Food and hardware packers still stack full cartons by hand at the end of the line. The work injures backs, and it is hard to staff. They need a compact robotic palletizing cell that takes cases from the line one at a time, stacks them on one pallet and lays slip sheets between layers, one sheet at a time.

The buyer is an integrator who fits each cell to one customer's hall. Floors there are uneven, the feeding line already stands, and later jobs may need another tool on the robot. Pallets are changed with a hand truck and sheets are reloaded by hand. Nobody may reach the moving robot, yet operators must see the work from outside. After a stop or a power cut, neither the robot nor a held case may drop. The hall is dry, with carton dust.

It is a middle-priced product: cost counts, but lost shifts count more. The maker is a machine builder with machining and welding shops. Costly tooling does not pay at this volume, and its sheet, plate and hollow sections come in inch sizes.

| Target or limit | Value |
|---|---|
| Volume | 40 cells a year |
| Load at the tool face, tool included | 50 kg |
| Smallest case; heaviest case | 235 × 165 × 115 mm; 25 kg |
| Rate | up to 16 cases a minute |
| Pallet | 1,000 × 1,200 × 144 mm |
| Top of the load above the floor | at least 1,250 mm |
| Slip sheets | 1,120 × 870 mm |
| Floor space, doors shut | at most 2,600 × 3,800 mm |
| Headroom | 2,700 mm |
| Empty mass | at most 2,700 kg |
| Line height | 797 mm |
| Tool face | ISO 9409-1-100-6-M8 |
| Supplies | 400 V three-phase; air at 6 bar |

**Design reasoning**

**What has to be reached**

The smallest case is 115 high. Ten layers on a 144 pallet end at 1,294 mm, which passes the 1,250 asked. The gripping face therefore works from 259 mm, on the first layer, to about 1,409 mm, where a held case just clears the tenth. A 25 kg case lifted at 0.5 g pulls 25 × 9.81 × 1.5 = 368 N on the gripper.

A gantry is the obvious rival. A one-piece ram needs 1,150 mm of stroke, and its carriage must stay above a gripper about 156 high. The raised ram then ends at 1,409 + 156 + 1,150 = 2,715 mm before I add any guide length, so it breaks the headroom. A four-axis palletizing arm saves two drives but keeps its tool level. I want to tip the gripper so that the top slip sheet peels off its stack, and the integrator may bring other tools. I choose a six-axis arm.

**Placing the arm**

The links are 870 and 1,016 mm, with a 170 offset at the elbow, so the wrist centre reaches 1,900 mm from the shoulder. The farthest case place lies 1,632 mm out from the shoulder. With the arm's foot straight on the 190.5 mm skid, lifting a case over the tenth layer there would take 1,906 mm. A riser brings the foot to 535 mm and the shoulder to 1,100; the same lift takes 1,753 mm and the first layer 1,710.

The pallet stands on the floor inside the skid, open at one end for the hand truck. Guides leave it about 5 mm of play. The conveyor and the sheet magazine take the opposite side, and the cabinet stands beside the pallet's open end. Everything but the pallet stands on one welded skid of 127 × 190.5 × 6.35 box section, so the integrator shims and anchors one frame.

**Six drives**

I allow 80 kg for the upper arm, 100 for the elbow with its four motors, 25 for the forearm and 30 for the wrist, all still to be weighed. J2 is worst at the far corner of the first layer: (80 × 0.39 + 100 × 0.85 + 25 × 1.3 + 80 × 1.63) × 9.81 = 2,740 N m, the last 80 kg being wrist and payload. Gear efficiency is taken as 0.8. J1's swing back in 0.7 s, without the 25 kg case, takes more than its loaded swing: about 360 × 7.4 = 2,660 N m, briefly, within its peak of 2.5 × 2,221 = 5,553.

| Axis | Need, N m | Motor, N m × ratio | Gives, N m | Reducer rated, N m |
|---|---|---|---|---|
| J1 | 810, about 440 kg m² at 1.85 rad/s² (52° in 1.4 s) | 22 × 126 | 2,221 | 3,140 |
| J2 | 2,740 | 22 × 161 | 2,834 | 3,140 |
| J3 | 940, forearm level: 80 kg at 1.02 m and 25 kg at 0.57 m | 10 × 134 | 1,069 | 1,100 |
| J4 | 190, 50 kg at 0.39 m | 4 × 94 | 301 | 400 |
| J5 | 190, the same | 4 × 86 | 274 | 400 |
| J6 | 98, 50 kg at 0.2 m | 4 × 61.5 | 197 | 245 |

Motors and cycloidal reducers are bought. Each reducer's own main bearings carry its joint. J1 and J3 have hollow reducers with spur pairs beside them, because the cables need the middle. The wrist motors sit at the elbow, where they load J3 less than they would at the wrist. J5 is driven by a tube along the forearm and J6 by a rod inside that tube.

A fixed stop at J1 would cost part of its full turn. A pin on the base instead swings a small T-shaped stopper until one of its arms lies on the reducer, just past ±180°. J2 and J3 meet rubber buffers.

**Castings for the arm, stock sections for the cell**

At 40 a year a pattern pays and a die does not, so the links are sand cast. Welded links would need many fitted pieces round the bearing seats and cable rooms. Castings carry 2 mm of stock where they are machined. Base: cast iron. Turret, upper arm and both wrist housings: ductile iron. Elbow housing and forearm: A356 aluminium, which saves weight on J2.

The upper arm's plain middle is 171 × 87 with 8 mm walls, a section modulus of about 153,000 mm³. J2's peak of 7,085 N m gives 46 MPa in bending. The same moment on the four M20 foot bolts, spaced 378 × 472 mm, pulls up to 12 kN on one when the arm points over a corner, or 49 MPa.

Spur gears are hobbed and case hardened. The skid's beams, the guard's posts and rails and the legs are sawn from stock sections; the conveyor's frames, flat lids and brackets are laser cut and, where needed, bent.

**Holding and feeding cases**

With a few large suction cups, one leak at a carton's seam can cost the grip. A foam pad with twelve cells lies inside the smallest case's outline. Each cell is about 1,122 mm², so at −0.6 bar they hold 12 × 1,122 × 0.06 = 808 N, 2.2 times the lift load. A 2 mm hole throttles each cell, so an uncovered one does not lose all the vacuum.

The conveyor has 27 rollers at 61 mm pitch, the first with a 24 V motor and the rest driven by belts. A 165 mm case always lies on at least two. Adjustable plates centre it and a bar squares it at the picking place.

**Keeping people out**

Clear 6 mm polycarbonate on steel posts closes the cell to 2,403 mm, except at the infeed window. The cabinet stands in the wall itself and is only 1,950 mm high, which would leave 453 mm open to reach through, so a clear panel and the rail above it close the wall there too. Mesh is cheaper but harder to see through. The pallet door and the magazine door each have a magnetic lock, a stop button outside and an escape button inside. Any of these opens two contactors and sets the motor brakes. The suction valve is normally open, so a held case stays held while there is air.

**Cables and hoses**

Cables enter behind the base, rise through J1, cross a duct to the J2 axis, follow the upper arm and pass through J3. The gripper's two hoses and switch lead run outside the forearm in a 21 mm conduit. That makes them easy to replace, but a full turn would wind them up, so the controller holds each wrist axis within about half a turn.

**Building and servicing it**

The turret is built aside with its reducers and lowered onto the base. The upper arm, elbow, forearm and wrist follow, then the harness and covers. The finished arm goes onto the riser against three locating pins, so a replacement returns to the same place. Conveyor, magazine, guard and doors come last. Grease rooms have plugs or a nipple, and screwed lids open the cable ways.

**Check against the brief**

- Volume: suits 40 a year; needs patterns and jigs, no dies.
- Load of 50 kg: over the pallet the estimated masses leave only 3% in hand at J2, so it is to be tested, at rest and in motion. At full stretch J2 needs about 3,000 N m, and 50 × 9.81 × 0.39 = 191 N m more with the tool pointing outward. Gear losses don't burden a motor that only holds, so this takes 3,191 / 161 = 19.8 of its 22 N m, and 50 kg can stay there. Lifting there takes 19.8 / 0.8 = 24.8 N m and loads the reducer just past its rated 3,140; both bear that briefly, and how often is to be tested. J3 then needs 940 + 191 = 1,131 N m: 8.5 of its motor's 10 N m to hold, but 10.6 to lift, with its reducer past the rated 1,100. The lifts allowed there must be worked out before release.
- Cases: the smallest covers all cells; 25 kg is held with a factor of 2.2. Sideways grip is to be tested.
- Rate: missed with 25 kg cases. Down to the case, up, across, down, up and back take about 0.5 + 0.5 + 1.4 + 0.7 + 0.6 + 0.7 = 4.4 s, or under 14 a minute, before any time to grip. The arm must swing while still lifting and lowering, to save 4.4 − 3.75 = 0.65 s plus the time to grip; whether that path saves so much, and the foam's hold on it, are to be tested. Sixteen with lighter cases is to be tested.
- Pallet: fits. Load height: 1,294 mm, to be tested at the place nearest the arm, where the elbow comes to the rear panel once the foam is above about 1,460.
- Slip sheets: the size fits; peeling single sheets is to be tested.
- Floor space: met as drawn, 2,310 × 3,406 mm from door handle to conveyor end. That leaves 3,800 − 3,406 = 394 mm for a longer infeed; whether it is enough is to be checked.
- Headroom: met, 2,403 mm over the guard; the controller's safe zones keep the forearm from pointing up.
- Mass: estimated at 2,300 kg, to be weighed.
- Line height: 797 mm only with the skid flat on the floor. Shims on an uneven one lift the rollers above the line, so the conveyor needs shorter legs on adjustable feet. Tool face: bolt circle, threads, pilot and rim diameter met; the rim is 125 mm, since a tool that centres on it wouldn't fit one of 120 mm, the size of the reducer behind it. The locating hole is missed: a pressed pin fills it and stands 8 mm proud, so it must become removable for other tools. Supplies: met, with a 15 kVA cabinet.
- Access: not met by the cell alone. The infeed window is 500 mm high and has no tunnel or light curtain, so the feeding line must guard it. Rather than rely on that, the cell must bring a tunnel that fits closely round the cases, with a light curtain at its mouth, muted only while a case fills it. How far out the curtain stands follows from the arm's stopping time, and may lengthen the cell. Over the cabinet the clear panel and the rail close the wall up to 2,403 mm.
- Dropping: missed. Brakes and valve cover a stop or power cut while there is air, to be tested, but loss of air is not covered. When the pressure falls the arm must set its case down, while an air receiver behind a check valve feeds the ejector; after a power cut the receiver must last until the case has been taken off by hand. An ejector uses about as much air as it draws, here 120 l/min, so each minute takes some 60 litres of receiver falling from 6 to 4 bar; the minutes needed and room for the tank are to be checked.
- Dust: rooms are sealed or lidded; to be tested. The suction way has no filter yet and needs one.
- Cost: not costed.
- Lost shifts: not shown; the life of reducers, foam and conduit must be worked out from the duty.

**An open window, and a case that hangs on air**

The changes still called for above, under rate, line height, tool face, access, dropping and dust, are not in the model that follows. Those under line height, access and dropping hold up its release, as does working out the lifts allowed at full stretch, and so does the quicker path, since the cell is sold for 16 cases a minute.

design.py (build123d, millimetres) builds the pieces and their assembly, and ends with product, the parts list, where each made piece names the folder of its shop programs. Its other words: bodies: what moves as one, the first standing still; joins: how the copies of a body hold; joints: a tree, each at 0 in the pose drawn; stops: copies that meet at the end of a range; couples: gears, screws, belts and cables; followers: pushed along until they touch; cables: drawn only; order: each copy with the way it comes from, and how far; show: about six seconds of the product at work; pushed: stays until it is moved on; yearly: how many are made in a year; spec: the ratings, loads, sizes and flows of such a product; drives: what moves each axis; tools: tool points with their payload; tolerances: datums, sizes and fits that matter, by piece. Part 1 of 7:

FILE: design.py
"""Compact palletizing cell: a six-axis 50 kg arm with a vacuum gripper, on a skid with conveyor, sheet magazine and guard."""

import functools
import math
from typing import NamedTuple

from build123d import *


# ---------------------------------------------------------------- axes
MOUNT_Z = 535  # the arm's mounting face above the floor
J2_OUT, J2_UP = 150, 565
UPPER_ARM = 870
FOREARM_UP, FOREARM = 170, 1016
FLANGE_OUT = 175
SWING, LEAN, PITCH = 16, 16.7, 50.5
# J3's range counts against the upper arm; with J2 it gives -160 to 280 against the level
RANGES = {"J1": (-180, 180), "J2": (-90, 135), "J3": (-80, 190), "J4": (-360, 360), "J5": (-125, 125), "J6": (-360, 360)}
J2_STOPS, J3_STOPS = (137, -92.5), (-83, 193)  # where the front and the rear buffer meet, just past the controller's range

# ---------------------------------------------------------------- shop sizes
STOCK = 2  # left on a casting where it is machined
LEAD = 0.5  # lead-in of bores and shaft ends
SLIP, WIDE_SLIP = 0.04, 0.12  # play of a spigot, and of one at J1 to J3
TIGHT, VERY_TIGHT = 0.02, 0.08  # interference of a press fit, and of a thin pipe
BACKLASH = 0.12
LUG_T = 1  # of an earth wire's ring terminal
LID_T, PLATE_T = 3.04, 6.35  # sheet and plate in the inch gauges that the shop stocks
PITCHES = {3: 0.5, 4: 0.7, 5: 0.8, 6: 1, 8: 1.25, 10: 1.5, 12: 1.75, 16: 2, 20: 2.5, 22: 1.5}
CLEARANCES = {3: 3.4, 4: 4.5, 5: 5.5, 6: 6.6, 8: 9, 10: 11, 12: 13.5, 16: 17.5, 20: 24}
COUNTERBORES = {3: 6.5, 4: 8, 5: 10, 6: 11, 8: 15, 10: 18, 12: 20, 16: 26, 20: 44}
CAP_HEADS = {3: (5.5, 2.5), 4: (7, 3), 5: (8.5, 4), 6: (10, 5), 8: (13, 6), 10: (16, 8), 12: (18, 10), 16: (24, 14)}  # ISO 4762: head, key
BUTTON_HEADS = {6: (10.5, 3.3, 4), 8: (14, 4.4, 5), 10: (17.5, 5.5, 6)}  # ISO 7380: head, height, key
HEX_HEADS = {16: (24, 14.8), 20: (30, 12.5)}  # across flats, height
KEYS = {12: (4, 4, 2.5), 19: (6, 6, 3.5), 22: (6, 6, 3.5), 25: (8, 5, 3), 28: (8, 7, 4), 40: (8, 7, 4)}  # DIN 6885, by shaft: width, height, depth in the shaft
SET_SCREWS = {22: (5, 6), 28: (6, 8)}  # ISO 4026, by shaft: thread, length
DOWELS = {6: 14, 8: 18, 10: 22, 20: 60}  # length by diameter, as in ISO 2338
DIAMOND_LANDS, DIAMOND_FLANK = {6: 1, 8: 1.6, 10: 2.5}, 30  # a pin beside a spigot is a diamond pin, with lands as in DIN 6321 C: their width by diameter, and the flanks' angle
ZERO_MARK = (4, 1)  # diameter and depth of the two dimples that line up when a joint stands at 0
CLAMPS = {"Cable clamp": (40, 40), "Trunk clamp": (66, 69), "Conduit clamp": (21, 16), "Wrist clamp": (21, 45), "Hose clamp": (16, 66)}  # bore, and its height over the foot
CLAMP_STUD = (8, 12)
LOCK_NUT = (6, 10, 5.2, 7)  # ISO 7040: thread, across flats, height, and that with its collar
PANEL_WASHER = (18, 6.4, 1.6)  # ISO 7093: outside, bore, thickness


class Motor(NamedTuple):
    """An AC servo motor with brake and absolute encoder, and its torque at standstill"""

    frame: float
    corners: float
    flange: float
    body: float
    length: float
    brake: float
    pilot: float
    shaft: float
    shaft_length: float
    bolt_circle: float
    bolt: int
    encoder: float
    encoder_length: float
    newton_metres: float


LARGE = Motor(150, 196, 14, 142, 135, 45, 130, 28, 48, 165, 10, 92, 42, 22)  # J1, J2: IEC 60072 FF165
MEDIUM = Motor(120, 150, 12, 108, 110, 38, 110, 22, 39, 130, 8, 80, 38, 10)  # J3: IEC 60072 FF130
SMALL = Motor(80, 104, 8, 76, 84, 32, 70, 19, 40, 90, 5, 60, 30, 4)
PILOT_HIGH = 7

# ---------------------------------------------------------------- gearing
J1_MODULE, J1_TEETH, J1_REDUCER = 2.5, (22, 78), 35.6
J2_REDUCER = 161
MODULE = 2
J3_TEETH, J3_REDUCER = (22, 80), 36.75
J4_TEETH, J4_REDUCER = (22, 46), 45
J5_TEETH, J6_TEETH, WRIST_REDUCER = (22, 46), (26, 39), 41
CROSS_TEETH = 38
LARGE_MITRE = (2, 28, 10, 25, 38, 40, 6)  # module, teeth, face, bore, hub, back face from the apex, dish in its front
SMALL_MITRE = (2, 20, 9, 12, 25, 26, 0.5)  # at J6's peak of 15 N m its teeth bear 250 MPa at the root and 970 on the flank
EFFICIENCY = 0.8

# ---------------------------------------------------------------- base, from its mounting face
FOOT_X, FOOT_Y, FOOT_T, FOOT_PAD = 189, 236, 35, 76
BASE_OUTLINE = [(212, -180), (226, -238), (200, -268), (80, -268), (76, -260), (-140, -260), (-144, -268), (-285, -268), (-300, -250), (-300, -172)]  # the right half
BASE_SKIRT, BASE_RIM, BASE_TOP, BASE_WALL, BASE_DECK = 3, 150, 190, 11, 160
BASE_CONE = (182, 268)  # radii at the top and at the rim
LUG_TOP, LUG_Y = 125, 198
LOCATING_PIN, PIN_FACES, PIN_PLACES = 20, (222, -266), (228, 170)  # the base's milled front and right side; y of the front pins and x of the third
PIN_PROUD = 25  # they go right through the riser's top
PIN_TIGHT = 0.03  # they and the stop pin are ground to p6 and pressed into H7 holes
STOP_PIN, STOP_PIN_AT, STOP_BOSS = 20, (-282, 0), (56, 212)  # the boss's diameter and top
FRONT_POCKET, REAR_POCKET = (143, 178), (-230, -140, 190)
REAR_BOX = ([(-322, 3), (-322, 165), (-290, 198), (-190, 198), (-190, 3)], 170)
REAR_WINDOW = (120, 35, 140)  # half width, bottom, top
CONNECTOR_PLATE = (150, 14, 160)  # half width, bottom, top; with all that it carries
SOCKET, SOCKET_AT = (43, 113, 29, 35, 82), [(-94, 87), (-44, 87)]  # width, height, depth, cut-out; power and signal
SOCKET_HOLES, SOCKET_FLANGE, HOOD = (32, 103), 5.5, (74, 52, 66)  # the plug's top, and the axis and end of its gland
HOOD_PIN = (5, 38)  # diameter, height
AIR_INLET_AT, BATTERY_AT, BATTERY_BOX = (-4, 54), (66, 87), (104, 62, 32)
BOARD, BOARD_HOLES, STANDOFF = (100, 80, 1.6), (90, 70), 10
J1_CARRIER = (279, 186, 300)  # diameter, bottom, top
J1_CASE = (356, 420, 348, 192, 258, 277, 310)  # body, flange, spigot; bottom, flange's faces, top
J1_PIPE = (90, 82.55, 110, 160, 372)  # outside, bore, collar; bottom, top
SEAL_LEADS = {25: (22.5, 3.5), 50: (46.4, 6), 90: (85.3, 8)}  # DIN 3760, by shaft: its end's diameter, and the taper's length
J1_GEAR_Z = (317, 342)
ZERO_BLOCK, J1_ZERO_ANGLE = (0, 46, -204, -170), -83

# ---------------------------------------------------------------- turret, from the J1 axis and the mounting face
TURRET_FLANGE, TURRET_FLANGE_TOP, TURRET_BOLT_CIRCLE = 440, 299, 396
DRUM, DRUM_TOP, CHAMBER_TOP, TURRET_WALL = 372, 362, 346, 9
J1_MOTOR_ANGLE, J1_MOTOR_Z = 262, 365  # under the shoulder cover
J1_PAD, J1_CUTTER = 20, (106, 40, 7, 8)  # its pads, and the disc that faces them and their land through the pilot's hole: diameter, stroke, way in toward the axis, width
SHOULDER_SEAM = ((0, -42, 660), 32)  # a point of the cover's seam, and its lean
SHOULDER_OUTLINE = [(15, 16), (-228, -140), (-244, -310), (-180, -385), (195, -385), (268, -245), (268, 16)]
SHOULDER_SCREW_POINTS = [(33, 3), (126, 3), (180, 3), (255, 3), (255, -114), (255, -238), (185, -372), (72, -372), (-48, -372), (-170, -372), (-230, -306), (-216, -148), (-90, -67)]
SHOULDER_BACK = [((0, 66, 0), (0, 1, 0)), ((40, 66, 0), (0.3, 1, 0))]
SHOULDER_RIM, SHOULDER_FLANGE, COVER_WALL = 25, 8, 5
SHOULDER_FACETS = [
    [(18, -285, 649), (198, -285, 649), (100, -60, 657)],
    [(18, -285, 649), (-205, -247, 592), (18, -60, 657)],
    [(18, -285, 649), (198, -285, 649), (70, -250, 372)],
    [(18, -285, 649), (0, -250, 372), (-205, -247, 592)],
    [(196, -285, 649), (243, -252, 649), (182, -256, 420)],
]
J2_PLATE = (360, -20, 30)  # diameter, faces
J2_WEB = [(316, 495), (184, 330), (184, 300), (100, 300), (100, 495)]
J2_CASE = (330, 282, 73, 306)  # diameter, spigot, outer face, bolt circle
J2_CARRIER = (269, 18, 88, 216)  # diameter, faces, bolt circle
J2_MOTOR_Y = -23
CHANNEL = [(-185, 345), (-160, 318), (-55, 318), (-55, 425), (-165, 425), (-185, 405)]
CHANNEL_WAY = [(-164, 368), (-76, 368), (-76, 414), (-164, 414)]  # for the cables
DUCT_Y, DUCT_WALL = (228, 298), 6
DUCT_OUTLINE = [(-185, 345), (-160, 318), (-20, 318), (196, 505), (216, 570), (180, 630), (110, 632), (-165, 425), (-185, 405)]
DUCT_LID_OUTLINE = [(-50, 322), (-22, 322), (192, 507), (212, 570), (178, 626), (111, 628), (-50, 507)]
DUCT_SCREW_POINTS = [(-174, 395), (-155, 332), (-66, 332), (-65, 400)]
DUCT_LID_POINTS = [(-36, 332), (75, 416), (184, 512), (172, 617), (114, 618), (-36, 505)]
DUCT_SLEEVE = (68, 58, 76)  # outside, bore, collar
STOP_LUG, STOP_Z, STOP_T = (213, 252, 30), 236, 19.05
STOP_PIVOT, STOP_SWING = (232, 0), 36.5  # the pin swings the stopper until one of its arms lies on the reducer, so that J1 keeps its whole turn
SHOULDER_SCREW = (20, 40, 16, 22, 30, 14)  # ISO 7379: shoulder and its length, thread and its length, head and its height
PIVOT_SUNK = 20  # the shoulder stands in a bore of the lug, so that in a crash the stopper bends and its screw holds
STOP_OUTLINE = [(205, -66), (228, -66), (240, -20), (294, -7), (294, 7), (240, 20), (228, 66), (205, 66), (213, 20), (213, -20)]
BUFFER, SMALL_BUFFER = (46, 22, 8, 12), (30, 15, 8, 12)  # diameter, height, stud, stud's length

# ---------------------------------------------------------------- upper arm, from the J2 axis
ARM_ROWS = [(20, -158, 158, 80, 184), (110, -136, 128, 86, 186), (230, -102, 102, 102, 194), (340, -81, 95, 114, 204), (480, -74, 97, 119, 206), (640, -72, 99, 119, 206), (760, -88, 101, 119, 206), (870, -102, 102, 119, 206)]  # z, x0, x1, y0, y1
ARM_CORNER, ARM_WALL, ARM_FACE = 16, 8, 210
HUB = (330, 75, 188, 116)  # diameter, faces, floor of the bolt pockets
ARM_HEAD = (216, 117, 139, 164)  # diameter, inner face, floor and diameter of its room
ARM_CHANNEL = (62, 44, 262)  # half width outside and inside, top
HEAD_PAD = (96, 724)
ARM_STOP = [(30, 150), (100, 150), (112, 196), (112, 268), (45, 268)]
J2_LUG_FACES, J2_LUG_Y, J2_BUFFER_AT = (112, 84), 35, ((55, 214), (42, 247))  # it overhangs the turret; y and z where the buffers meet its front and its back
J2_LUG = [(100, 196), (J2_LUG_FACES[0], 196), (J2_LUG_FACES[0], 268), (J2_LUG_FACES[1], 268), (J2_LUG_FACES[1], 226)]
J3_LUG_FACES, J3_LUG_Z, J3_BUFFER_AT = (111, -92), (690, 734), (131, -158)  # y and z from the J3 axis where the elbow's buffers meet them
HEAD_LID_POINTS = [(94, 10), (94, 50), (94, 90), (94, 130), (94, 170)]  # radius, angle

# ---------------------------------------------------------------- elbow, from the J3 axis; x along the forearm
ELBOW_WALL, ELBOW_HALF, ELBOW_FRONT = 8, 107, 158
ELBOW_SEAM = ((0, 0, 194), 34)
ELBOW_BLOCK = [(158, 40), (158, 320), (-168, 100), (-168, 70), (-100, 40)]
BULGE = [(-192, 62), (-160, -56), (-124, -84), (-78, -94), (146, -62), (146, 38), (-28, 114), (-112, 116)]
BULGE_Y = (-190, 66)
SIDE_LID = [*BULGE[:4], (108, -67), (108, 36), *BULGE[6:]]
SIDE_LID_POINTS = [(-179, 55), (-110, 102), (-34, 102), (24, 74), (97, 25), (93, -56), (-72, -80), (-148, -50)]
FRONT_BOX = (146, -142, 88, -58, 32)  # face, y0, y1, z0, z1 of its lid
GLAND_AT = (-112, -32)
VALVE_PAD = [(30, 104), (134, 104), (134, 208), (30, 208)]
VALVE_POINTS = [(42, 116), (122, 116), (122, 196), (42, 196)]
VALVE, VALVE_PORT = (55, 111, 112, 177, 22), (83, 150)  # x0, x1, z0, z1, depth; where its hoses pass the wall
ELBOW_COVER_OUTLINE = [(-196, -107), (190, -107), (190, 107), (-196, 107)]
ELBOW_COVER_BOX = [(-186, -91), (152, -91), (152, 91), (-186, 91)]
ELBOW_COVER_FACETS = [((0, 0, 283), (0, 0, 1)), ((-62, 0, 283), (-0.62, 0, 0.78)), ((-108, 0, 244), (-0.95, 0, 0.31))]
ELBOW_COVER_CHEEK = [(-45, 91, 0), (-186, 72, 0), (20, 89, 90)]  # its sides draw in toward the back
ELBOW_COVER_POINTS = [(168, -85), (168, 85), (-20, -99), (-50, -99), (-180, -99), (110, 99), (-30, 99), (-180, 99)]
ELBOW_FLANGE = 6
J3_CASE = (224, 184, 62, 92, 114, 204)  # flange, spigot; spigot's end, flange's faces; bolt circle
J3_CARRIER = (169, 60, 121, 124)  # diameter, faces, bolt circle
J3_PIPE = (50, 44.45, 62, 8, 139)  # outside, bore, collar; ends
J3_GEAR_Y, J3_WALL_Y, J3_MOTOR_Y, J3_MOTOR_ANGLE = (29, 47), (12, 26), 9, 168
WRIST_MOTOR_X, GEAR_ROOM, PINION_ROOM = 102, (113, 152), 64  # under the elbow cover
WRIST_CUTTER = (50, 14, 27)  # the disc for their seats, whose thin arbor passes the housing's rear wall: diameter, width, stroke
WRIST_MOTOR_ANGLES = {"J4": 49.7, "J5": 130.3, "J6": 222}  # about the forearm's axis, from +y toward +z; J6's lower screws lie clear above the rear wall
WRIST_GEAR_X = {"J6": (115, 125), "J5": (127, 137), "J4": (138, 148)}
NOSE, NOSE_RIB = (178, 215), 16  # diameter, face
ELBOW_LUG, ELBOW_LUG_Y = [(146, 113), (192, 108), (192, 140), (172, 156), (150, 156)], (80, 149)  # it carries J3's two buffers

# ---------------------------------------------------------------- forearm, along its axis from the J3 axis
J4_CASE = (174, 158, 124, 200, 237, 251, 140)  # flange, body, spigot; spigot's end, flange's face, body's face; bolt circle
J4_CARRIER = (110, 158, 204, 253, 280, 138)  # body, flange; back, flange's faces; bolt circle
J4_BORE = 44  # through the carrier: a tube backs the input there while its gear and its needle bearing are pressed on
FOREARM_ROOT = (158, 277, 330)
FOREARM_TUBE, FOREARM_WALL, FOREARM_WAIST = 112, 7, (75, 752, 788)
FOREARM_FLANGE = (114, 838, 862, 94)  # diameter, faces, bolt circle
SPOT_CUTTER = (50, 63, 88)  # the disc that faces the wrist screws' seats from the side: its diameter, and where its stroke ends and begins
PAD_X, PAD_UP, BRACKET_HOLE = (404, 730), 62, 10
CONDUIT, BRACKET = 21, (44, 28, 50, 30)  # the conduit's bracket: width, foot, height, eye
THRUST_WASHER, ROD_PLAY = (24, 12.2, 1.5), 0.1  # one at each end of the tube holds the rod both ways
TUBE_SHAFT = (25, 15.88, WRIST_GEAR_X["J6"][1] + THRUST_WASHER[2] + ROD_PLAY, FOREARM - SMALL_MITRE[5] - THRUST_WASHER[2])  # the J5 drive: outside, bore, ends
TUBE_RELIEFS, RELIEF = ((168, 277), (302, 851), (872, 955)), 0.2  # between its seats it is ground thinner, so that bearings and seal pass freely
ROD_NEEDLE, TUBE_NEEDLE = (16, 10), (32, 12)  # HK1210 or BK1210, and HK2512: outside, width
NEEDLE_GRIP, LIGHT_GRIP = 0.02, 0.03  # their seats are N6 in steel and R6 in aluminium
NEEDLE_DEPTHS = (24, 84)  # a pair in each end of the tube holds the rod stiff, so that it whirls only far above its 2,430 rpm
TUBE_NEEDLE_Z = (152, 281)  # in the J4 reducer's input, clear of its gear's seat, and in the forearm's root, where the tube is free to grow
TUBE_BEARING, CROSS_BEARING = (25, 62, 17), (17, 47, 14)  # 6305, 6303
TUBE_SEAT, CROSS_SEAT = (bearing[1] - TIGHT for bearing in (TUBE_BEARING, CROSS_BEARING))  # N7
ROOT_SEAL, CROSS_SEAL = (25, 32, 4), (25, 52, 7)  # shaft, outside, width
TUBE_SHIM = 2  # chosen at assembly to set the mitre gears' mesh
ROD_SHAFT = (12, 106, 1002)  # the J6 drive, inside the tube

# ---------------------------------------------------------------- wrist, from the wrist centre
NECK, WRIST_FLANGE_X, BARREL = 73, -131, 84
WRIST_DISC = (132, -60, -42)
BARREL_END = 62
J5_CARRIER = (99, -57, -100, 80)  # diameter, faces, bolt circle
J5_CASE = (132, 160, -62, -94, -102, 147)  # body, flange; inner face, flange's faces; bolt circle
J5_CAP = (114, -108, -118)
SWING_RING = (176, -70)
SWING_PLATE = (84, 106, 68)  # faces, half width
GEAR_CASE = [(-52, -34), (-36, -50), (112, -50), (128, -34), (128, 34), (112, 50), (-36, 50), (-52, 34)]
GEAR_CASE_Y, GEAR_CASE_LID, CROSS_GEAR_Y = (66, 76, 98), 12, (80, 92)
GEAR_CASE_POINTS = [(-37, -36), (38, -39), (113, -36), (113, 36), (38, 39), (-37, 36)]
CROSS_SHAFT, CROSS_COLLAR, CROSS_BEARINGS = (12, 14, 97.5), 22, (29, 48)  # they take the J6 drive round the J5 axis
BEVEL_BOX, MITRE_ROOM = (47, 57), (44, 47)  # its outside at the end and round the bearings; the bores for the gear in it and for its mate
J6_CASE = (120, 150, 106)  # diameter, face, bolt circle
J6_CARRIER = (90, 107, 160, 76)  # diameter, faces, bolt circle
TOOL_FLANGE = (125, 152, 63, 100)  # ISO 9409-1-100-6-M8: diameter, back, pilot, bolt circle

# ---------------------------------------------------------------- gripper, from the tool flange
ADAPTER = (118, 10)
PILLAR = (16, 65, 62)  # diameter, length, circle
GRIPPER_DISC = (104, 12)
GRIPPER = (224, 110, 70, 25, 8)  # length, width, width and height of its back, flange
SUCTION_T, CELL_DEPTH, FOAM_T = 22, 10, 14  # the cells go on in the plate, so that the foam's walls are low enough to bear the vacuum
SUCTION_GRID = (6, 2, 33, 51)  # columns, rows, their pitches
FOAM_CELL = (26, 44)  # twelve hold 800 N at -0.6 bar, twice a 25 kg case lifted at 0.5 g, and a case of 200 covers them all
EJECTOR = (26, 56, 44)  # depth, width, height
HOSE_CLAMP_AT, SPARE_PORTS = (80, -22), [(62, 12), (88, 12)]  # on its back

# ---------------------------------------------------------------- skid and riser, from the J1 axis and the floor
SKID = (-575, 1735, -1520, 1575)  # x0, x1, y0, y1
BEAM = (127, 190.5, 6.35, 9.5)  # width, height, wall, corner; box sections in stock sizes
INNER_BEAM_X, BAY_Y, MAGAZINE_BEARER_X = 406.5, 140, -250  # the beams under the deck
DECK_T, DECK_LAP, DECK_EDGE = 4.76, 22, 10
ANCHOR, ANCHOR_YS = (12, 22), (-900, 1150)  # the site's screws go through the beams and their levelling shims into floor anchors: thread, hole for the head
PALLET_GUIDES, PALLET_STOP, PALLET_GUIDE_Z = (82.55, 50.8), 88.9, (25, 50.8)  # widths; bottom and height; they leave the pallet 5 of play
PALLET_LEAD, PALLET_EYE_AT = (-1380, 60), (605, 122)  # the middle of the guides' lead-in, and its bevel
HEAVY_T, FOOT_PLATE, STUD_GRID = 25.4, (-505, 465, 515), (-473, 427, 468)  # x0, x1, half width
STUD, RIVET_NUT = (16, 60), (10, 13, 18)  # thread, length; thread, hole, length: the beams' wall is too thin to be tapped for these
STUD_HOLE = (22, 34)  # and its countersink underneath, which takes the weld
RISER, RISER_WALL, RISER_PORT = (-329, 276, 314), 12.7, (-30, 298, 50)
DUCT_XS, BUSH = (-50, -10, 30), (25, 22, 30)  # where the arm's cables cross under the deck; a bush's hole, bore and flange
BUSH_BARB = (0.4, 2.5)  # height and length
RISER_WINDOW, RISER_NOTCH, CABINET_WINDOW = (-120, 20, 390, 490), (-405, -360, -118, 14), (-75, 55, -1330, -1270)  # for those cables
RISER_TOP, RISER_SLOT, RISER_EYE, RISER_SPARE = (-391, 309, 351), (100, 18), (236, 110, 28), (240, 177, 13.5)

# ---------------------------------------------------------------- guard
POST, POST_WALL, POST_CORNER = 50.8, 6.35, 8  # the wall takes a whole M6 thread
TUBE_WALL, TUBE_CORNER, RAIL_HIGH, GUARD_TOP = 3.175, 5, 63.5, 2403  # rails and legs
POST_YS, POST_X = (-1445, -625, 843), 833
POST_FOOT, FOOT_PLATE_T, FOOT_HOLE = (150, 76), 9.53, 54
PANEL_T, PANEL_Z, PANEL_SCREW_Z, PANEL_SCREW_OUT, PANEL_PAIR, PANEL_HOLE = 6, (225, 2335), (400, 1280, 2160), 14, 50, 8
WINDOW = (1400, 610, 1110)  # where the conveyor comes in: from the post to this x, bottom, top
HATCH, HATCH_LAP, HATCH_SCREW_Z = (-1390, -990, 270, 1030), 28, (300, 650, 1000)  # beside the cabinet, under a screwed cover
FILLER_Z, FILLER_SCREW_Z = (215, 1950), (300, 800, 1300, 1850)  # strips that shut the slots beside the cabinet
TOP_PANEL_SCREW_Z = (2010, 2280)  # of the panel over the cabinet
HINGE_Z, HINGE_HIGH, HINGE_OUT, LEAF_HOLE, HINGE_PITCH = (443, 1307, 2170), 70, 30, 22, 40
DOOR_TUBE, DOOR_GAP, DOOR_PITCH, KICK = (25.4, 38.1, 4.76, 6), 5, 500, (25, 253)  # a welded frame holds each door's corners to 4 mm at 100 N
DOOR_SWINGS, DOOR_REST = (147, 176), (390, 510, 55)  # the pallet's door and the magazine's; the bracket behind the latter's foot: its ends from the lock post, and its height
LOCK, LOCK_SCREW_Z, LOCK_BUTTON_Z = (44, 40, 870, 1107), (935, 1030), (965, 1000)  # width, depth, bottom, top
HANDLE_AT, ARMATURE, ARMATURE_PITCH = (82, 1080), (104, 54, 6), 32  # the armature's far end, height and plate
STOP_BUTTON_Z, ESCAPE_Z, LOCK_CABLE_Z = 900, 1000, (260, 985)  # on the lock, and inside on its post; where its cable leaves and enters the post

# ---------------------------------------------------------------- conveyor, magazine, cabinet and load
CONVEYOR = (930, 1335, 140, 1850)  # between the webs; ends
ROLLER, ROLLER_TOP, ROLLER_PITCH, ROLLERS, FIRST_ROLLER_Y = 50, 797, 61, 27, 225
SHEAVE, BELT, BELT_AT = 43, (9, 3), (10, 23)  # the rollers' drive: diameter; width and thickness of a belt; its two tracks
AXLE, MOTOR_AXLE, HOLLOW_SCREW = 14, 20, (12, 16, 7)  # the motor roller's cable leaves through that screw: thread, length, bore
SIDE_FRAME = (700, 830, 38)  # bottom, top, flanges
LEG, LEG_YS, BRACE_ZS, LEG_FOOT, FOOT_TAB = 38.1, (350, 1180), (490, 660), (180, 56, 66), (34, 38)  # the foot's length, width and holes
END_PLATE_YS, END_PLATE_Z = (170, 1847), (752, 794)
END_STOP, END_STOP_Z = 19.05, 813  # a bar across the rollers, which squares the case at the picking place
GUIDE, GUIDE_YS = (15, 838, 31.75, 160, 1760), (220, 960, 1700)  # face from the web, bottom, height, ends
GUIDE_SETBACK = 14  # a second pair of holes sets the guides back for cases 400 wide
CENTRING, CENTRING_YS, CENTRING_SLOT, CENTRING_SCREW_YS = (136, 75, 6, 2), (400, 540, 760), (20, 120), (430, 590)  # width, taper, thickness and play of the slotted plates that centre a case
SENSOR_Z, SENSOR_OUT = 1075, 110  # the beam before the guard stops the rollers for a case that is too high for the window
PHOTO_EYE, ARRIVAL_AT = (13, 33, 18), (262, 812)  # depth, length, height; once it has seen a case, the rollers run on until that lies at the stop
MAGAZINE, MAGAZINE_Z, MAGAZINE_LEG_YS = (-395, 755, 495, 1385), (378, 505), (800, 1250)
UPRIGHT, UPRIGHT_SCREW_Z = (90, 28, 825, 35), (412, 476)  # width, flange, top, gap at the corner
STRAP_Z, SHEETS = 690, (1120, 870, 40)
CASE, CASE_X, CASE_YS, LAYER = (235, 165, 115), 1137, (300, 850, 1410), (4, 7)
PALLET = (555, BAY_Y - PALLET_STOP - 1200, 1000, 1200, 144)  # corner, sizes
CABINET, CABINET_LEDGE, CABINET_LUG_T, BEACON_AT = (-390, 315, -1480, -1155, 1950), 880, 8, (-340, -1420)


# ================================================================ features
X, Y, Z = Vector(1, 0, 0), Vector(0, 1, 0), Vector(0, 0, 1)
CUT = Mode.SUBTRACT


def polar(radius, degrees):
    return radius * math.cos(math.radians(degrees)), radius * math.sin(math.radians(degrees))


def ring(diameter, count, first=0.0, without=()):
    """The points of a bolt circle."""
    return [polar(diameter / 2, first + 360 * k / count) for k in range(count) if k not in without]


def box(u0, u1, v0, v1):
    return [(u0, v0), (u1, v0), (u1, v1), (u0, v1)]


def facing(point, way, x_dir=None):
    """A place whose z points the given way."""
    way = Vector(way).normalized()
    return Location(Plane(point, x_dir or (Y if abs(way.X) > 0.99 else X - way * way.X), way))


def at(axis, level, point, sign=1):
    """A place on a face square to an axis, looking along it. Points are (y, z), (x, z) or (x, y)."""
    u, v = point
    return facing({"x": (level, u, v), "y": (u, level, v), "z": (u, v, level)}[axis], {"x": X, "y": Y, "z": Z}[axis] * sign)


def span(axis, a, b):
    """The sketch plane and the depth for a feature from a to b along an axis or along a plane's normal."""
    a, b = sorted((a, b))
    if axis == "y":
        return Plane.XZ.offset(-b), b - a
    return {"x": Plane.YZ, "z": Plane.XY}.get(axis, axis).offset(a) if isinstance(axis, str) else axis.offset(a), b - a


def outline(points, radius=0.0):
    face = Face(Wire.make_polygon([(u, v, 0) for u, v in points]))
    return face.fillet_2d(radius, face.vertices()) if radius else face


def inset(points, by):
    """A convex outline, counter-clockwise, moved in all round."""
    moved = []
    for a, b, c in zip(points[-1:] + points[:-1], points, points[1:] + points[:1]):
        first, second = (Z.cross(Vector(q) - Vector(p)).normalized() for p, q in ((a, b), (b, c)))
        corner = Vector(b) + (first + second) * (by / (1 + first.dot(second)))
        moved.append((corner.X, corner.Y))
    return moved


def prism(axis, points, a, b, radius=0.0, mode=Mode.ADD):
    plane, depth = span(axis, a, b)
    extrude(plane * outline(points, radius), depth, dir=plane.z_dir, mode=mode)


def rod(axis, diameter, a, b, *centres, mode=Mode.ADD):
    plane, depth = span(axis, a, b)
    discs = [plane * Pos(u, v) * Face(Wire.make_circle(diameter / 2)) for u, v in centres or [(0, 0)]]
    extrude(Sketch(discs), depth, dir=plane.z_dir, mode=mode)


def stepped(*steps):
    """A turned profile from (diameter, from, to) steps: the outside going up, then the bore coming down."""
    points = [(d / 2, z) for d, a, b in steps for z in (a, b)]
    return [p for p, q in zip(points, points[1:] + points[:1]) if p != q]


def broken(profile, size=LEAD):
    """A turned profile with a chamfer on each outside corner."""
    points = []
    for a, b, c in zip(profile[-1:] + profile[:-1], profile, profile[1:] + profile[:1]):
        back, on = Vector(a) - Vector(b), Vector(c) - Vector(b)
        if b[0] > 0 and back.cross(on).Z < 0 and abs(back.dot(on)) < 1e-6 and min(back.length, on.length) > 2.5 * size:
            points += [tuple(Vector(b) + way.normalized() * size)[:2] for way in (back, on)]
        else:
            points.append(b)
    return points


def turned(profile, place=Location(), mode=Mode.ADD):
    revolve(place * (Plane.XZ * outline(profile)), Axis(place), mode=mode)


def sides(plane, points, draft=0.0):
    """The faces of a prism on a counter-clockwise outline, as (point, normal), leaning in by the draft."""
    faces = []
    for a, b in zip(points, points[1:] + points[:1]):
        start, end = (plane.from_local_coords(p) for p in (a, b))
        faces.append((start, (end - start).cross(plane.z_dir).normalized() + plane.z_dir * math.tan(math.radians(draft))))
    return faces


def through(corners, inside):
    a, b, c = map(Vector, corners)
    normal = (b - a).cross(c - a)
    return a, normal if normal.dot(a - Vector(inside)) > 0 else -normal


def faceted(faces, wall=0.0, radius=0.0, also=()):
    """The body inside a set of flat faces, or its room at a wall's depth, with its edges rounded."""
    solid = Solid.make_box(3000, 3000, 3000, Plane((-1500, -1500, -1500)))
    for (point, normal), depth in [(face, wall) for face in faces] + [(face, 0) for face in also]:
        normal = Vector(normal).normalized()
        solid = solid.split(Plane(Vector(point) - normal * depth, z_dir=normal), Keep.BOTTOM)
    return solid.fillet(radius, solid.edges()) if radius else solid


def slice_off(plane, above=0.0):
    split(bisect_by=plane.offset(above), keep=Keep.BOTTOM)


# ================================================================ machining and screws
class Hole(NamedTuple):
    """Drilled into a face at its place; tapped to the depth "thread" if it has a tap, and countersunk to the diameter "sink"."""

    place: Location
    d: float
    depth: float
    tap: int = 0
    thread: float = 0.0
    reamed: bool = False
    sink: float = 0.0

    def shape(self):
        mouth = [(self.tap / 2, 0), (self.tap / 2, -self.thread), (self.d / 2, -self.thread)] if self.tap else [(self.d / 2, 0)]
        mouth = [(self.sink / 2, 0), (self.d / 2, (self.d - self.sink) / 2)] if self.sink else mouth
        return spun([(0, 0), *mouth, (self.d / 2, -self.depth), (0, -self.depth - 0.3 * self.d)], self.place)


class Seat(NamedTuple):
    """A flat-bottomed bore, counterbore or spot face, with a cored hole or an earlier bore under it and a lead-in at its mouth."""

    place: Location
    d: float
    depth: float
    cored: float = 0.0
    lead: float = 0.0

    def shape(self):
        mouth = [(self.d / 2 + self.lead, 0), (self.d / 2, -self.lead)] if self.lead else [(self.d / 2, 0)]
        return spun([(0, 0), *mouth, (self.d / 2, -self.depth), (0, -self.depth)], self.place)


class Flat(NamedTuple):
    """A milled face or pocket: all that stands in the outline up to "depth" above its place goes."""

    place: Location
    points: list
    depth: float = STOCK + 1
    radius: float = 0.0

    def shape(self):
        return self.place * Solid.extrude(outline(self.points, self.radius), (0, 0, self.depth))


class Behind(NamedTuple):
    """Cut by a disc cutter beyond a wall or beside one; its place looks toward the spindle. The cutter comes down at the first point and runs along the others, or round the origin from the last."""

    place: Location
    d: float
    points: list
    circle: bool = False
    depth: float = 6

    def shape(self):
        if self.circle:
            return Seat(self.place, self.d + 2 * math.hypot(*self.points[-1]), self.depth).shape()
        strokes = [(Vector(a), Vector(b) - Vector(a)) for a, b in zip(self.points, self.points[1:])]
        bands = [Plane(a, run, Z) * outline(box(0, run.length, -self.d / 2, self.d / 2)) for a, run in strokes]
        discs = [Pos(*p) * Face(Wire.make_circle(self.d / 2)) for p in set(self.points)]
        return self.place * Solid.extrude(bands[0].fuse(*bands[1:], *discs).face(), (0, 0, -self.depth))


def spun(profile, place):
    return place * Solid.revolve(Plane.XZ * outline(profile), 360, Axis.Z)


def faced(place, d, cored=0.0):
    """Takes the stock off a round face."""
    return Seat(place * Pos(0, 0, STOCK + 1), d, STOCK + 1, cored)


def bored(place, d, depth, cored=None):
    return Seat(place, d, depth, d - 2 * STOCK if cored is None else cored, LEAD)


def machine(cuts):
    for kind in (Flat, Seat, Behind, Hole):
        if shapes := [cut.shape() for cut in cuts if isinstance(cut, kind)]:
            add(shapes, mode=CUT)


def seen_from(place, cuts):
    """The cuts in the coordinates of a piece that stands at the place."""
    return [cut._replace(place=place.inverse() * cut.place) for cut in cuts]


class Screws(NamedTuple):
    """A set of screws: thread, length, the thickness that they clamp, and the places under their heads."""

    d: int
    length: int
    grip: float
    places: list
    kind: str = "ISO4762"

    def on(self, place):
        return self._replace(places=[place * p for p in self.places])

    def clear(self, sunk=0.0, past=1.0):
        bores = [Seat(p * Pos(0, 0, sunk), COUNTERBORES[self.d], sunk) for p in self.places if sunk]
        return bores + [Hole(p, CLEARANCES[self.d], self.grip + past) for p in self.places]

    def tapped(self, wall=0.0):
        """Blind, or through a wall of that thickness."""
        pitch = PITCHES[self.d]
        thread = wall + 2 * pitch if wall else math.ceil(self.length - self.grip + 1.5 * pitch)
        return [Hole(p * Pos(0, 0, -self.grip), round(self.d - pitch + 0.01, 1), thread + 2 * pitch, self.d, thread) for p in self.places]


def screws(d, length, grip, axis, level, sign, points, kind="ISO4762"):
    return Screws(d, length, grip, [at(axis, level, p, sign) for p in points], kind)


class Dowels(NamedTuple):
    """Pins that clock a joint. Their places look out of the face that they are pressed into; they stand half their length out, or "proud"."""

    d: int
    places: list
    proud: float = 0.0

    def on(self, place):
        return self._replace(places=[place * p for p in self.places])

    def sunk(self):
        return DOWELS[self.d] - (self.proud or DOWELS[self.d] / 2)

    def tight(self):
        """A diamond pin fills its two blind holes down to the drill's points, so that it can't walk."""
        return [Hole(p, self.d, self.sunk() + (self.d not in DIAMOND_LANDS), reamed=True) for p in self.places]

    def mating(self):
        return [Hole(p * Rot(180, 0, 0), self.d, DOWELS[self.d] - self.sunk(), reamed=True) for p in self.places]


def dowels(d, level, sign, *points):
    """On a face square to z, each with its x along the radius"""
    return Dowels(d, [facing((*p, level), Z * sign, Vector(p).normalized()) for p in points])


@functools.cache
def make_dowel(d):
    length, end, r = DOWELS[d], d / 10, (d + PIN_TIGHT) / 2
    return round_piece([(0, 0), (r - end, 0), (r, end), (r, length - end), (r - end, length), (0, length)])


def make_diamond_pin(d):
    """Its round shank, ground to p6, is pressed into an H7 hole. Its head is relieved along x, so that it clocks the joint and leaves the centring to the spigot."""
    length, end, shank, head, slope = DOWELS[d], d / 20, (d + TIGHT) / 2, (d - SLIP) / 2, math.tan(math.radians(DIAMOND_FLANK))
    ridge = DIAMOND_LANDS[d] / 2 + head * slope
    with BuildPart() as pin:
        turned([(0, 0), (shank - end, 0), (shank, end), (shank, length / 2), (head, length / 2), (head, length - end), (head - end, length), (0, length)])
        for side in (-1, 1):
            prism("z", [(side * ridge, 0), (0, -side * ridge / slope), (side * d, 0), (0, side * ridge / slope)], length / 2, length, mode=CUT)
    return pin.part


def zero_mark(place):
    return Hole(place, *ZERO_MARK)


def grease_plugs(d, places):
    """Headless and flush, set with sealant; a nipple takes a plug's place when the grease is changed."""
    return Screws(d, d, 0, places, "ISO4026")


def grease_ways(plugs, depth):
    return [hole._replace(depth=depth) for hole in plugs.tapped()]


def clamp_holes(places, wall=0.0):
    return Screws(*CLAMP_STUD, 0, places).tapped(wall)


def threads(holes):
    """The tapped holes of a bought unit, as product lists them."""
    ends = lambda hole, z: [round(v, 3) for v in (hole.place * Pos(0, 0, z)).position]
    return [{"male": False, "d": h.tap, "pitch": PITCHES[h.tap], "from": ends(h, 0), "to": ends(h, -h.thread)} for h in holes if isinstance(h, Hole) and h.tap]


@functools.cache
def make_screw(kind, d, length):
    with BuildPart() as screw:
        shank = [(0, -length), (d / 2 - 0.6, -length), (d / 2, 0.6 - length), (d / 2, 0)]
        if kind == "ISO4017":
            turned([*shank, (0, 0)])
            prism("z", ring(HEX_HEADS[d][0] / math.cos(math.pi / 6), 6), 0, HEX_HEADS[d][1])
        elif kind == "ISO4026":
            turned([*shank, (0, 0)])
            prism("z", ring(d / 2 / math.cos(math.pi / 6), 6), -0.39 * length, 0, mode=CUT)
        else:
            head, height, key = BUTTON_HEADS[d] if kind == "ISO7380" else (CAP_HEADS[d][0], d, CAP_HEADS[d][1])
            crown = [(head / 2, 0.2 * height), (0.38 * head, 0.7 * height), (0.25 * head, height)] if kind == "ISO7380" else [(head / 2, 0.9 * d), (head / 2 - 0.1 * d, d)]
            turned([*shank, (head / 2, 0), *crown, (0, height)])
            prism("z", ring(key / math.cos(math.pi / 6), 6), 0.45 * height, height, mode=CUT)
    return screw.part


def make_nut(d, flats, height):
    with BuildPart() as nut:
        prism("z", ring(flats / math.cos(math.pi / 6), 6), 0, height)
        turned([(d / 2, 0), (flats / 2, 0), (0.6 * flats, 0.06 * flats), (0.6 * flats, height - 0.06 * flats), (flats / 2, height), (d / 2, height)], mode=Mode.INTERSECT)
    return nut.part


def make_cable_clamp(bore, height):
    """A lined ring in two halves on a stem, its stud toward -z; the cables run along x. It is one piece here"""
    with BuildPart() as clamp:
        rod("z", CLAMP_STUD[0], -CLAMP_STUD[1], 0)
        rod("z", 14, 0, height)
        rod("x", bore + 6, -10, 10, (0, height))
        rod("x", bore, -10, 10, (0, height), mode=CUT)
    return clamp.part


def make_lock_nut():
    d, flats, height, collar = LOCK_NUT
    with BuildPart() as nut:
        prism("z", ring(flats / math.cos(math.pi / 6), 6), 0, height)
        turned([(0, 0), (flats / 2, 0), (6.3, 1), (6.3, height - 1), (flats / 2, height), (0, height)], mode=Mode.INTERSECT)
        turned([(0, height), (4.7, height), (4.7, collar - 0.7), (4, collar), (0, collar)])
        rod("z", d, 0, collar, mode=CUT)
    return nut.part


def earth_screw(axis, face, sign, point):
    """It holds nothing but its lug, on a spot left bare"""
    return screws(6, 10, LUG_T, axis, face + sign * LUG_T, sign, [point])


def make_earth_lug():
    """A ring terminal for M6; its barrel points to -y."""
    with BuildPart() as lug:
        rod("z", 12, 0, LUG_T)
        prism("z", box(-3, 3, -12, 0), 0, LUG_T)
        rod("y", 7, -20, -9, (0, 3.6))
        rod("z", 6.4, 0, LUG_T, mode=CUT)
    return lug.part


def make_sleeve(outside, bore, length):
    """A washer, a clinch standoff or the outside of a needle bearing."""
    return round_piece(stepped((outside, 0, length), (bore, length, 0)))


# ================================================================ gears, keys, bearings, seals
def flank(module, teeth, backlash):
    """Radii and half angles up the involute of one tooth."""
    pitch, tip, root = module * teeth / 2, module * (teeth / 2 + 1), module * (teeth / 2 - 1.25)
    base = pitch * math.cos(math.radians(20))
    involute = lambda r: math.tan(a := math.acos(min(base / r, 1))) - a
    start = max(base, root)
    radii = [start + (tip - start) * (k / 4) ** 1.5 for k in range(5)]
    return root, [(r, math.degrees((math.pi * module / 2 - backlash) / (2 * pitch) + involute(pitch) - involute(r))) for r in radii]


def gear_outline(module, teeth):
    root, side = flank(module, teeth, BACKLASH)
    (start, wide), (tip, narrow) = side[0], side[-1]
    edges = []
    for k in range(teeth):
        a, following = 360 * k / teeth, 360 * (k + 1) / teeth
        edges += [Edge.make_spline([Vector(polar(r, a + way * half)) for r, half in side]) for way in (-1, 1)]
        edges += [Edge.make_three_point_arc(polar(tip, a - narrow), polar(tip, a), polar(tip, a + narrow))]
        edges += [Edge.make_three_point_arc(polar(root, a + wide), polar(root, (a + following) / 2), polar(root, following - wide))]
        if start > root:
            edges += [Edge.make_line(polar(start, angle), polar(root, angle)) for angle in (a + wide, following - wide)]
    return Face(Wire(edges))


def keyway_depth(bore):
    return bore / 2 + KEYS[bore][1] - KEYS[bore][2] + 0.3


def keyway(bore, a, b):
    prism("z", box(0, keyway_depth(bore), -KEYS[bore][0] / 2, KEYS[bore][0] / 2), a, b, mode=CUT)


def key_on_shaft(shaft, a, b):
    """The key that a bought unit has in its shaft."""
    width, height, depth = KEYS[shaft]
    prism("z", box(0, shaft / 2 + height - depth, -width / 2 + 0.01, width / 2 - 0.01), a, b)


class Gear(NamedTuple):
    """A spur gear along z, its teeth from 0 to "width", with a hub behind them."""

    module: float
    teeth: int
    width: float
    bore: float
    hub: float = 0.0
    hub_length: float = 0.0
    cuts: tuple = ()
    screwed: bool = False
    sealed: bool = False

    def fit(self):
        """A keyed gear is shrunk on, unless a set screw holds it; one with screw holes slips on its pilot."""
        return self.bore + (SLIP if self.cuts or self.screwed else -TIGHT)

    def set_screw(self):
        """In the hub of a motor's pinion, a quarter turn from the key."""
        d, length = SET_SCREWS[self.bore]
        return screws(d, length, length - (self.hub - self.bore) / 2, "y", self.bore / 2 + length, 1, [(0, min(self.hub_length / 2, 8) - self.hub_length)], "ISO4026")

    def hub_holes(self):
        return self.set_screw().tapped((self.hub - self.bore) / 2 + 0.5) if self.screwed else []

    def seal_track(self, grinding=0.0):
        """A hub on which a seal's lip runs is ground, and has a taper that leads the lip on"""
        return [(r + grinding / 2, z) for r, z in (*seal_lead(self.hub, -self.hub_length, -1), (self.hub / 2, 0))]

    def blank(self, grinding=0.0):
        tip, bore = self.module * (self.teeth + 2), self.fit() - grinding
        hub = self.seal_track(grinding) if self.sealed else stepped((self.hub, -self.hub_length, 0))
        return broken(hub + stepped((tip, 0, self.width), (bore, self.width, -self.hub_length)))

    def part(self):
        with BuildPart() as gear:
            turned(self.blank())
            around = Face(Wire.make_circle(self.module * (self.teeth / 2 + 2))) - gear_outline(self.module, self.teeth)
            extrude(around, self.width, dir=Z, mode=CUT)
            if self.cuts:
                machine(self.cuts)
            else:
                keyway(self.bore, -self.hub_length, self.width)
                machine(self.hub_holes())
        return gear.part


@functools.cache
def make_mitre_gear(module, teeth, face, bore, hub, back, dish):
    """A bought straight mitre gear; the apex of its cone is the origin, its hub points to +z."""
    pitch = module * teeth / 2
    toe = 1 - face / (pitch * math.sqrt(2))
    root, side = flank(module, teeth * math.sqrt(2), BACKLASH)

    def on_back_cone(radius, angle=0.0):
        rise = (radius - pitch * math.sqrt(2)) / math.sqrt(2)
        return Vector(*polar(pitch + rise, angle * math.sqrt(2)), pitch - rise)

    rows = [(root - 0.3, side[0][1]), *side[1::2], side[-1]]
    heel = [on_back_cone(r, -half) for r, half in rows] + [on_back_cone(r, half) for r, half in rows[::-1]]
    normal = Vector(1, 0, 1).normalized()
    heel = [p * (pitch * math.sqrt(2) / p.dot(normal)) for p in heel]
    tooth = Solid.make_loft([Wire.make_polygon([p * scale for p in heel]) for scale in (1, toe)], ruled=True)
    foot = on_back_cone(root)
    with BuildPart() as gear:
        front, rim, r = toe * foot.Z - 0.4, toe * foot.X - 0.4, (bore - TIGHT) / 2
        turned([(r, front + dish), (rim - dish, front + dish), (rim, front), (foot.X + 0.1, foot.Z + 0.1), (hub / 2, foot.Z + 1.5), (hub / 2, back), (r, back)])
        add([tooth.rotate(Axis.Z, 360 * k / teeth) for k in range(teeth)])
        keyway(bore, 0, back)
    return gear.part


def in_mesh(place, teeth, mate, mate_teeth):
    """The place, turned about its z until its gear meshes with the one at the mate's place."""

    def bearing(a, b):
        toward = (a.inverse() * b * Pos(0, 0, 1)).position
        return math.degrees(math.atan2(toward.Y, toward.X))

    sense = -1 if Plane(place).z_dir.dot(Plane(mate).z_dir) < -0.5 else 1
    return place * Rot(0, 0, bearing(place, mate) - sense * (180 - mate_teeth * bearing(mate, place)) / teeth)


def keyseat(shaft, z, length):
    """The milled seat of a key, on the shaft's +x side."""
    width, _, depth = KEYS[shaft]
    return Flat(facing((shaft / 2 - depth, 0, z), X, Z), box(-length / 2, length / 2, -width / 2, width / 2), depth + 1, width / 2 - 0.01)


def make_key(shaft, length):
    """DIN 6885 A, lying as in its seat at z = 0."""
    width, height, depth = KEYS[shaft]
    with BuildPart() as key:
        prism("x", box(-width / 2, width / 2, -length / 2, length / 2), shaft / 2 - depth, shaft / 2 - depth + height, width / 2 - 0.01)
    return key.part


def make_bearing_ring(bore, outside, width, outer):
    between = bore + 0.32 * (outside - bore)
    with BuildPart() as race:
        turned(stepped((outside, 0, width), (between + 0.1, width, 0)) if outer else stepped((between, 0, width), (bore, width, 0)))
    return race.part

def make_shaft_seal(shaft, outside, width):
    """DIN 3760 A, its air side on z = 0."""
    r, room = shaft / 2, (outside - shaft) / 2
    case = [(0.93, 0), (1, 0.1), (1, 0.9), (0.93, 1), (0.76, 1), (0.72, 0.95), (0.72, 0.28)]
    lip = [(0.3, 0.28), (0.25, 0.42), (0.3, 0.56), (0.3, 0.95), (0.23, 0.95), (0, 0.72), (0.205, 0.28), (0.22, 0)]
    with BuildPart() as seal:
        turned([(r + a * room, b * width) for a, b in case] + [(r + a * width, b * width) for a, b in lip])
    return seal.part


def seal_lead(d, end, way):
    """The taper on which a seal's lip is eased onto a shaft, as two points of a profile going up."""
    small, length = SEAL_LEADS[d]
    return [(d / 2, end - way * length), (small / 2, end)][::way]


def round_piece(profile, cuts=()):
    with BuildPart() as piece:
        turned(profile)
        machine(cuts)
    return piece.part


def flat_piece(shape, thickness, radius=0.0, holes=(), windows=()):
    """A plate on z = 0 with round holes (x, y, diameter) and windows (outline, radius)."""
    with BuildPart() as plate:
        extrude(shape if isinstance(shape, Face) else outline(shape, radius), thickness, dir=Z)
        for d in {hole[2] for hole in holes}:
            rod("z", d, 0, thickness, *[hole[:2] for hole in holes if hole[2] == d], mode=CUT)
        for window, corner in windows:
            prism("z", window, 0, thickness, corner, CUT)
    return plate.part


def cleared(points, d):
    return [(u, v, CLEARANCES[d]) for u, v in points]


def centred(point, width, height):
    return box(point[0] - width / 2, point[0] + width / 2, point[1] - height / 2, point[1] + height / 2)


def on_side(y):
    """The place of a plate that is drawn in x and z, and is as thick toward -y from y."""
    return Location(Plane.XZ.offset(-y))


def on_end(x):
    """The place of a plate that is drawn in y and z, and is as thick toward +x from x."""
    return Location(Plane.YZ.offset(x))


class Fold(NamedTuple):
    """Sheet from a to b along an axis, on the left of a line that turns left at square corners; bent at a radius of one thickness."""

    axis: str
    line: list
    a: float
    b: float

    def section(self):
        points = [Vector(p) for p in self.line]
        lefts = [Z.cross(q - p).normalized() * LID_T for p, q in zip(points, points[1:])]
        inside = [points[0] + lefts[0], *[p + u + v for p, u, v in zip(points[1:], lefts, lefts[1:])], points[-1] + lefts[-1]]
        face = Face(Wire.make_polygon(points + inside[::-1]))
        for corners, radius in ((points, 2 * LID_T), (inside, LID_T)):
            face = face.fillet_2d(radius, [face.vertices().sort_by_distance(corner)[0] for corner in corners[1:-1]])
        return face


def bent_piece(folds, holes):
    with BuildPart() as sheet:
        for fold in folds:
            plane, depth = span(fold.axis, fold.a, fold.b)
            extrude(plane * fold.section(), depth, dir=plane.z_dir)
        machine(holes)
    return sheet.part


def finished(casting, cuts):
    with BuildPart() as piece:
        add(casting)
        machine(cuts)
    return piece.part


# ================================================================ servo motors: the flange's face on z = 0, the shaft toward +z
def motor_screws(motor, place, length):
    return screws(motor.bolt, length, motor.flange, "z", -motor.flange, -1, ring(motor.bolt_circle, 4, 45)).on(place)


def motor_pads(motor, place, height, d=0):
    """Four cast pads under a motor's corners, and a land all round its pilot, on which its flange shuts the grease room"""
    rod(Plane(place), d or 2.4 * motor.bolt, -STOCK, height + 1, *ring(motor.bolt_circle, 4, 45))
    turned(stepped((motor.frame, -STOCK, height + 1), (motor.pilot - 2 * STOCK, height + 1, -STOCK)), place)


def motor_seat(motor, place):
    land = faced(place * Rot(180, 0, 0), motor.frame + 2, motor.pilot - 2 * STOCK)
    return [land, *[faced(place * Pos(*p) * Rot(180, 0, 0), round(2.4 * motor.bolt + 2)) for p in ring(motor.bolt_circle, 4, 45)]]


def octagon(across):
    return ring(across / math.cos(math.pi / 8), 8, 22.5)


def rotor_size(motor):
    return round(0.55 * motor.body)


def make_motor_stator(motor):
    half, rotor, pilot = motor.frame / 2, rotor_size(motor), (motor.pilot - SLIP) / 2
    with BuildPart() as stator:
        prism("z", box(-half, half, -half, half), -motor.flange, 0)
        rod("z", motor.corners, -motor.flange, 0, mode=Mode.INTERSECT)
        prism("z", octagon(motor.body), -motor.length, -motor.flange, 4)
        turned([(0, 0), (pilot, 0), (pilot, PILOT_HIGH - LEAD), (pilot - LEAD, PILOT_HIGH), (0, PILOT_HIGH)])
        rod("z", rotor + 1, -motor.length, -motor.flange - 6, mode=CUT)
        rod("z", motor.shaft + 2.1, -motor.flange - 6, PILOT_HIGH, mode=CUT)
        machine(motor_screws(motor, Location(), 0).clear())
    return stator.part


def make_motor_rotor(motor):
    back, rotor = -motor.length - motor.brake, rotor_size(motor)
    with BuildPart() as shaft:
        turned(
            stepped(
                (10, back - 10, back + 8),
                (motor.shaft, back + 8, -motor.length - 12),
                (rotor + 10, -motor.length - 12, -motor.length - 7),  # the brake's disc
                (motor.shaft, -motor.length - 7, -motor.length + 4),
                (rotor, -motor.length + 4, -motor.flange - 10),  # the magnets
                (motor.shaft + 2, -motor.flange - 10, 8),
                (motor.shaft, 8, motor.shaft_length),
                (0, motor.shaft_length, back - 10),
            )
        )
        key_on_shaft(motor.shaft, 10, motor.shaft_length - 2)
    return shaft.part


def power_socket(motor, side):
    """Its mouth and the way in, on the motor's +x or -x side."""
    return (11 * side, motor.body / 4 + motor.encoder / 4 - 5, -motor.length - motor.brake - 7), -X * side


def signal_socket(motor):
    return (0, motor.encoder / 2 - 12, 9 - motor.length - motor.brake - motor.encoder_length), -Y


def make_motor_brake(motor):
    back = -motor.length - motor.brake
    with BuildPart() as brake:
        prism("z", octagon(motor.body - 2), back, -motor.length, 4)
        rod("z", rotor_size(motor) + 12, -motor.length - 12.3, -motor.length, mode=CUT)
        rod("z", motor.shaft + 0.1, back, -motor.length, mode=CUT)
        prism("z", box(-11, 11, motor.encoder / 2 - 11, motor.body / 2 - 2), back - 14, back, 2)  # the power and brake socket
    return brake.part


def make_motor_encoder(motor):
    back = -motor.length - motor.brake
    with BuildPart() as cap:
        turned(broken(stepped((motor.encoder, back - motor.encoder_length, back), (0, back, back - motor.encoder_length)), 5))
        prism("z", box(-50, 50, motor.encoder / 2 - 12, 60), back - 60, back, mode=CUT)
        rod("z", 10.2, back - 11, back, mode=CUT)
    return cap.part


BASE = Pos(0, 0, MOUNT_Z)
TURRET = BASE * Rot(0, 0, SWING)
SHOULDER = Pos(J2_OUT, 0, J2_UP)
ARM = TURRET * SHOULDER * Rot(0, LEAN, 0)
HEAD = Pos(0, 0, UPPER_ARM)
ELBOW = ARM * HEAD * Rot(0, PITCH - LEAN, 0)
ALONG_X, ALONG_Y = facing((0, 0, 0), X), facing((0, 0, 0), Y)  # they lay a piece's z along x or y
TUBE = Pos(0, 0, FOREARM_UP) * ALONG_X  # the forearm's axis in the elbow's frame
WRIST = ELBOW * Pos(FOREARM, 0, FOREARM_UP)
HAND = WRIST * Rot(0, 90 - PITCH, 0)
TOOL = Pos((HAND * Pos(FLANGE_OUT, 0, 0)).position)  # upright, and square to the cell
TOOL_DOWN = TOOL * Rot(180, 0, 0) * Pos(0, 0, -FLANGE_OUT)  # z along the tool's axis from the wrist centre
J2_AT = (J2_OUT, J2_UP)


def centres(module, teeth):
    return module * sum(teeth) / 2


# ================================================================ base and J1
J1_CARRIER_SCREWS = screws(16, 50, J1_CARRIER[1] - BASE_DECK, "z", BASE_DECK, -1, ring(230, 12, 15))
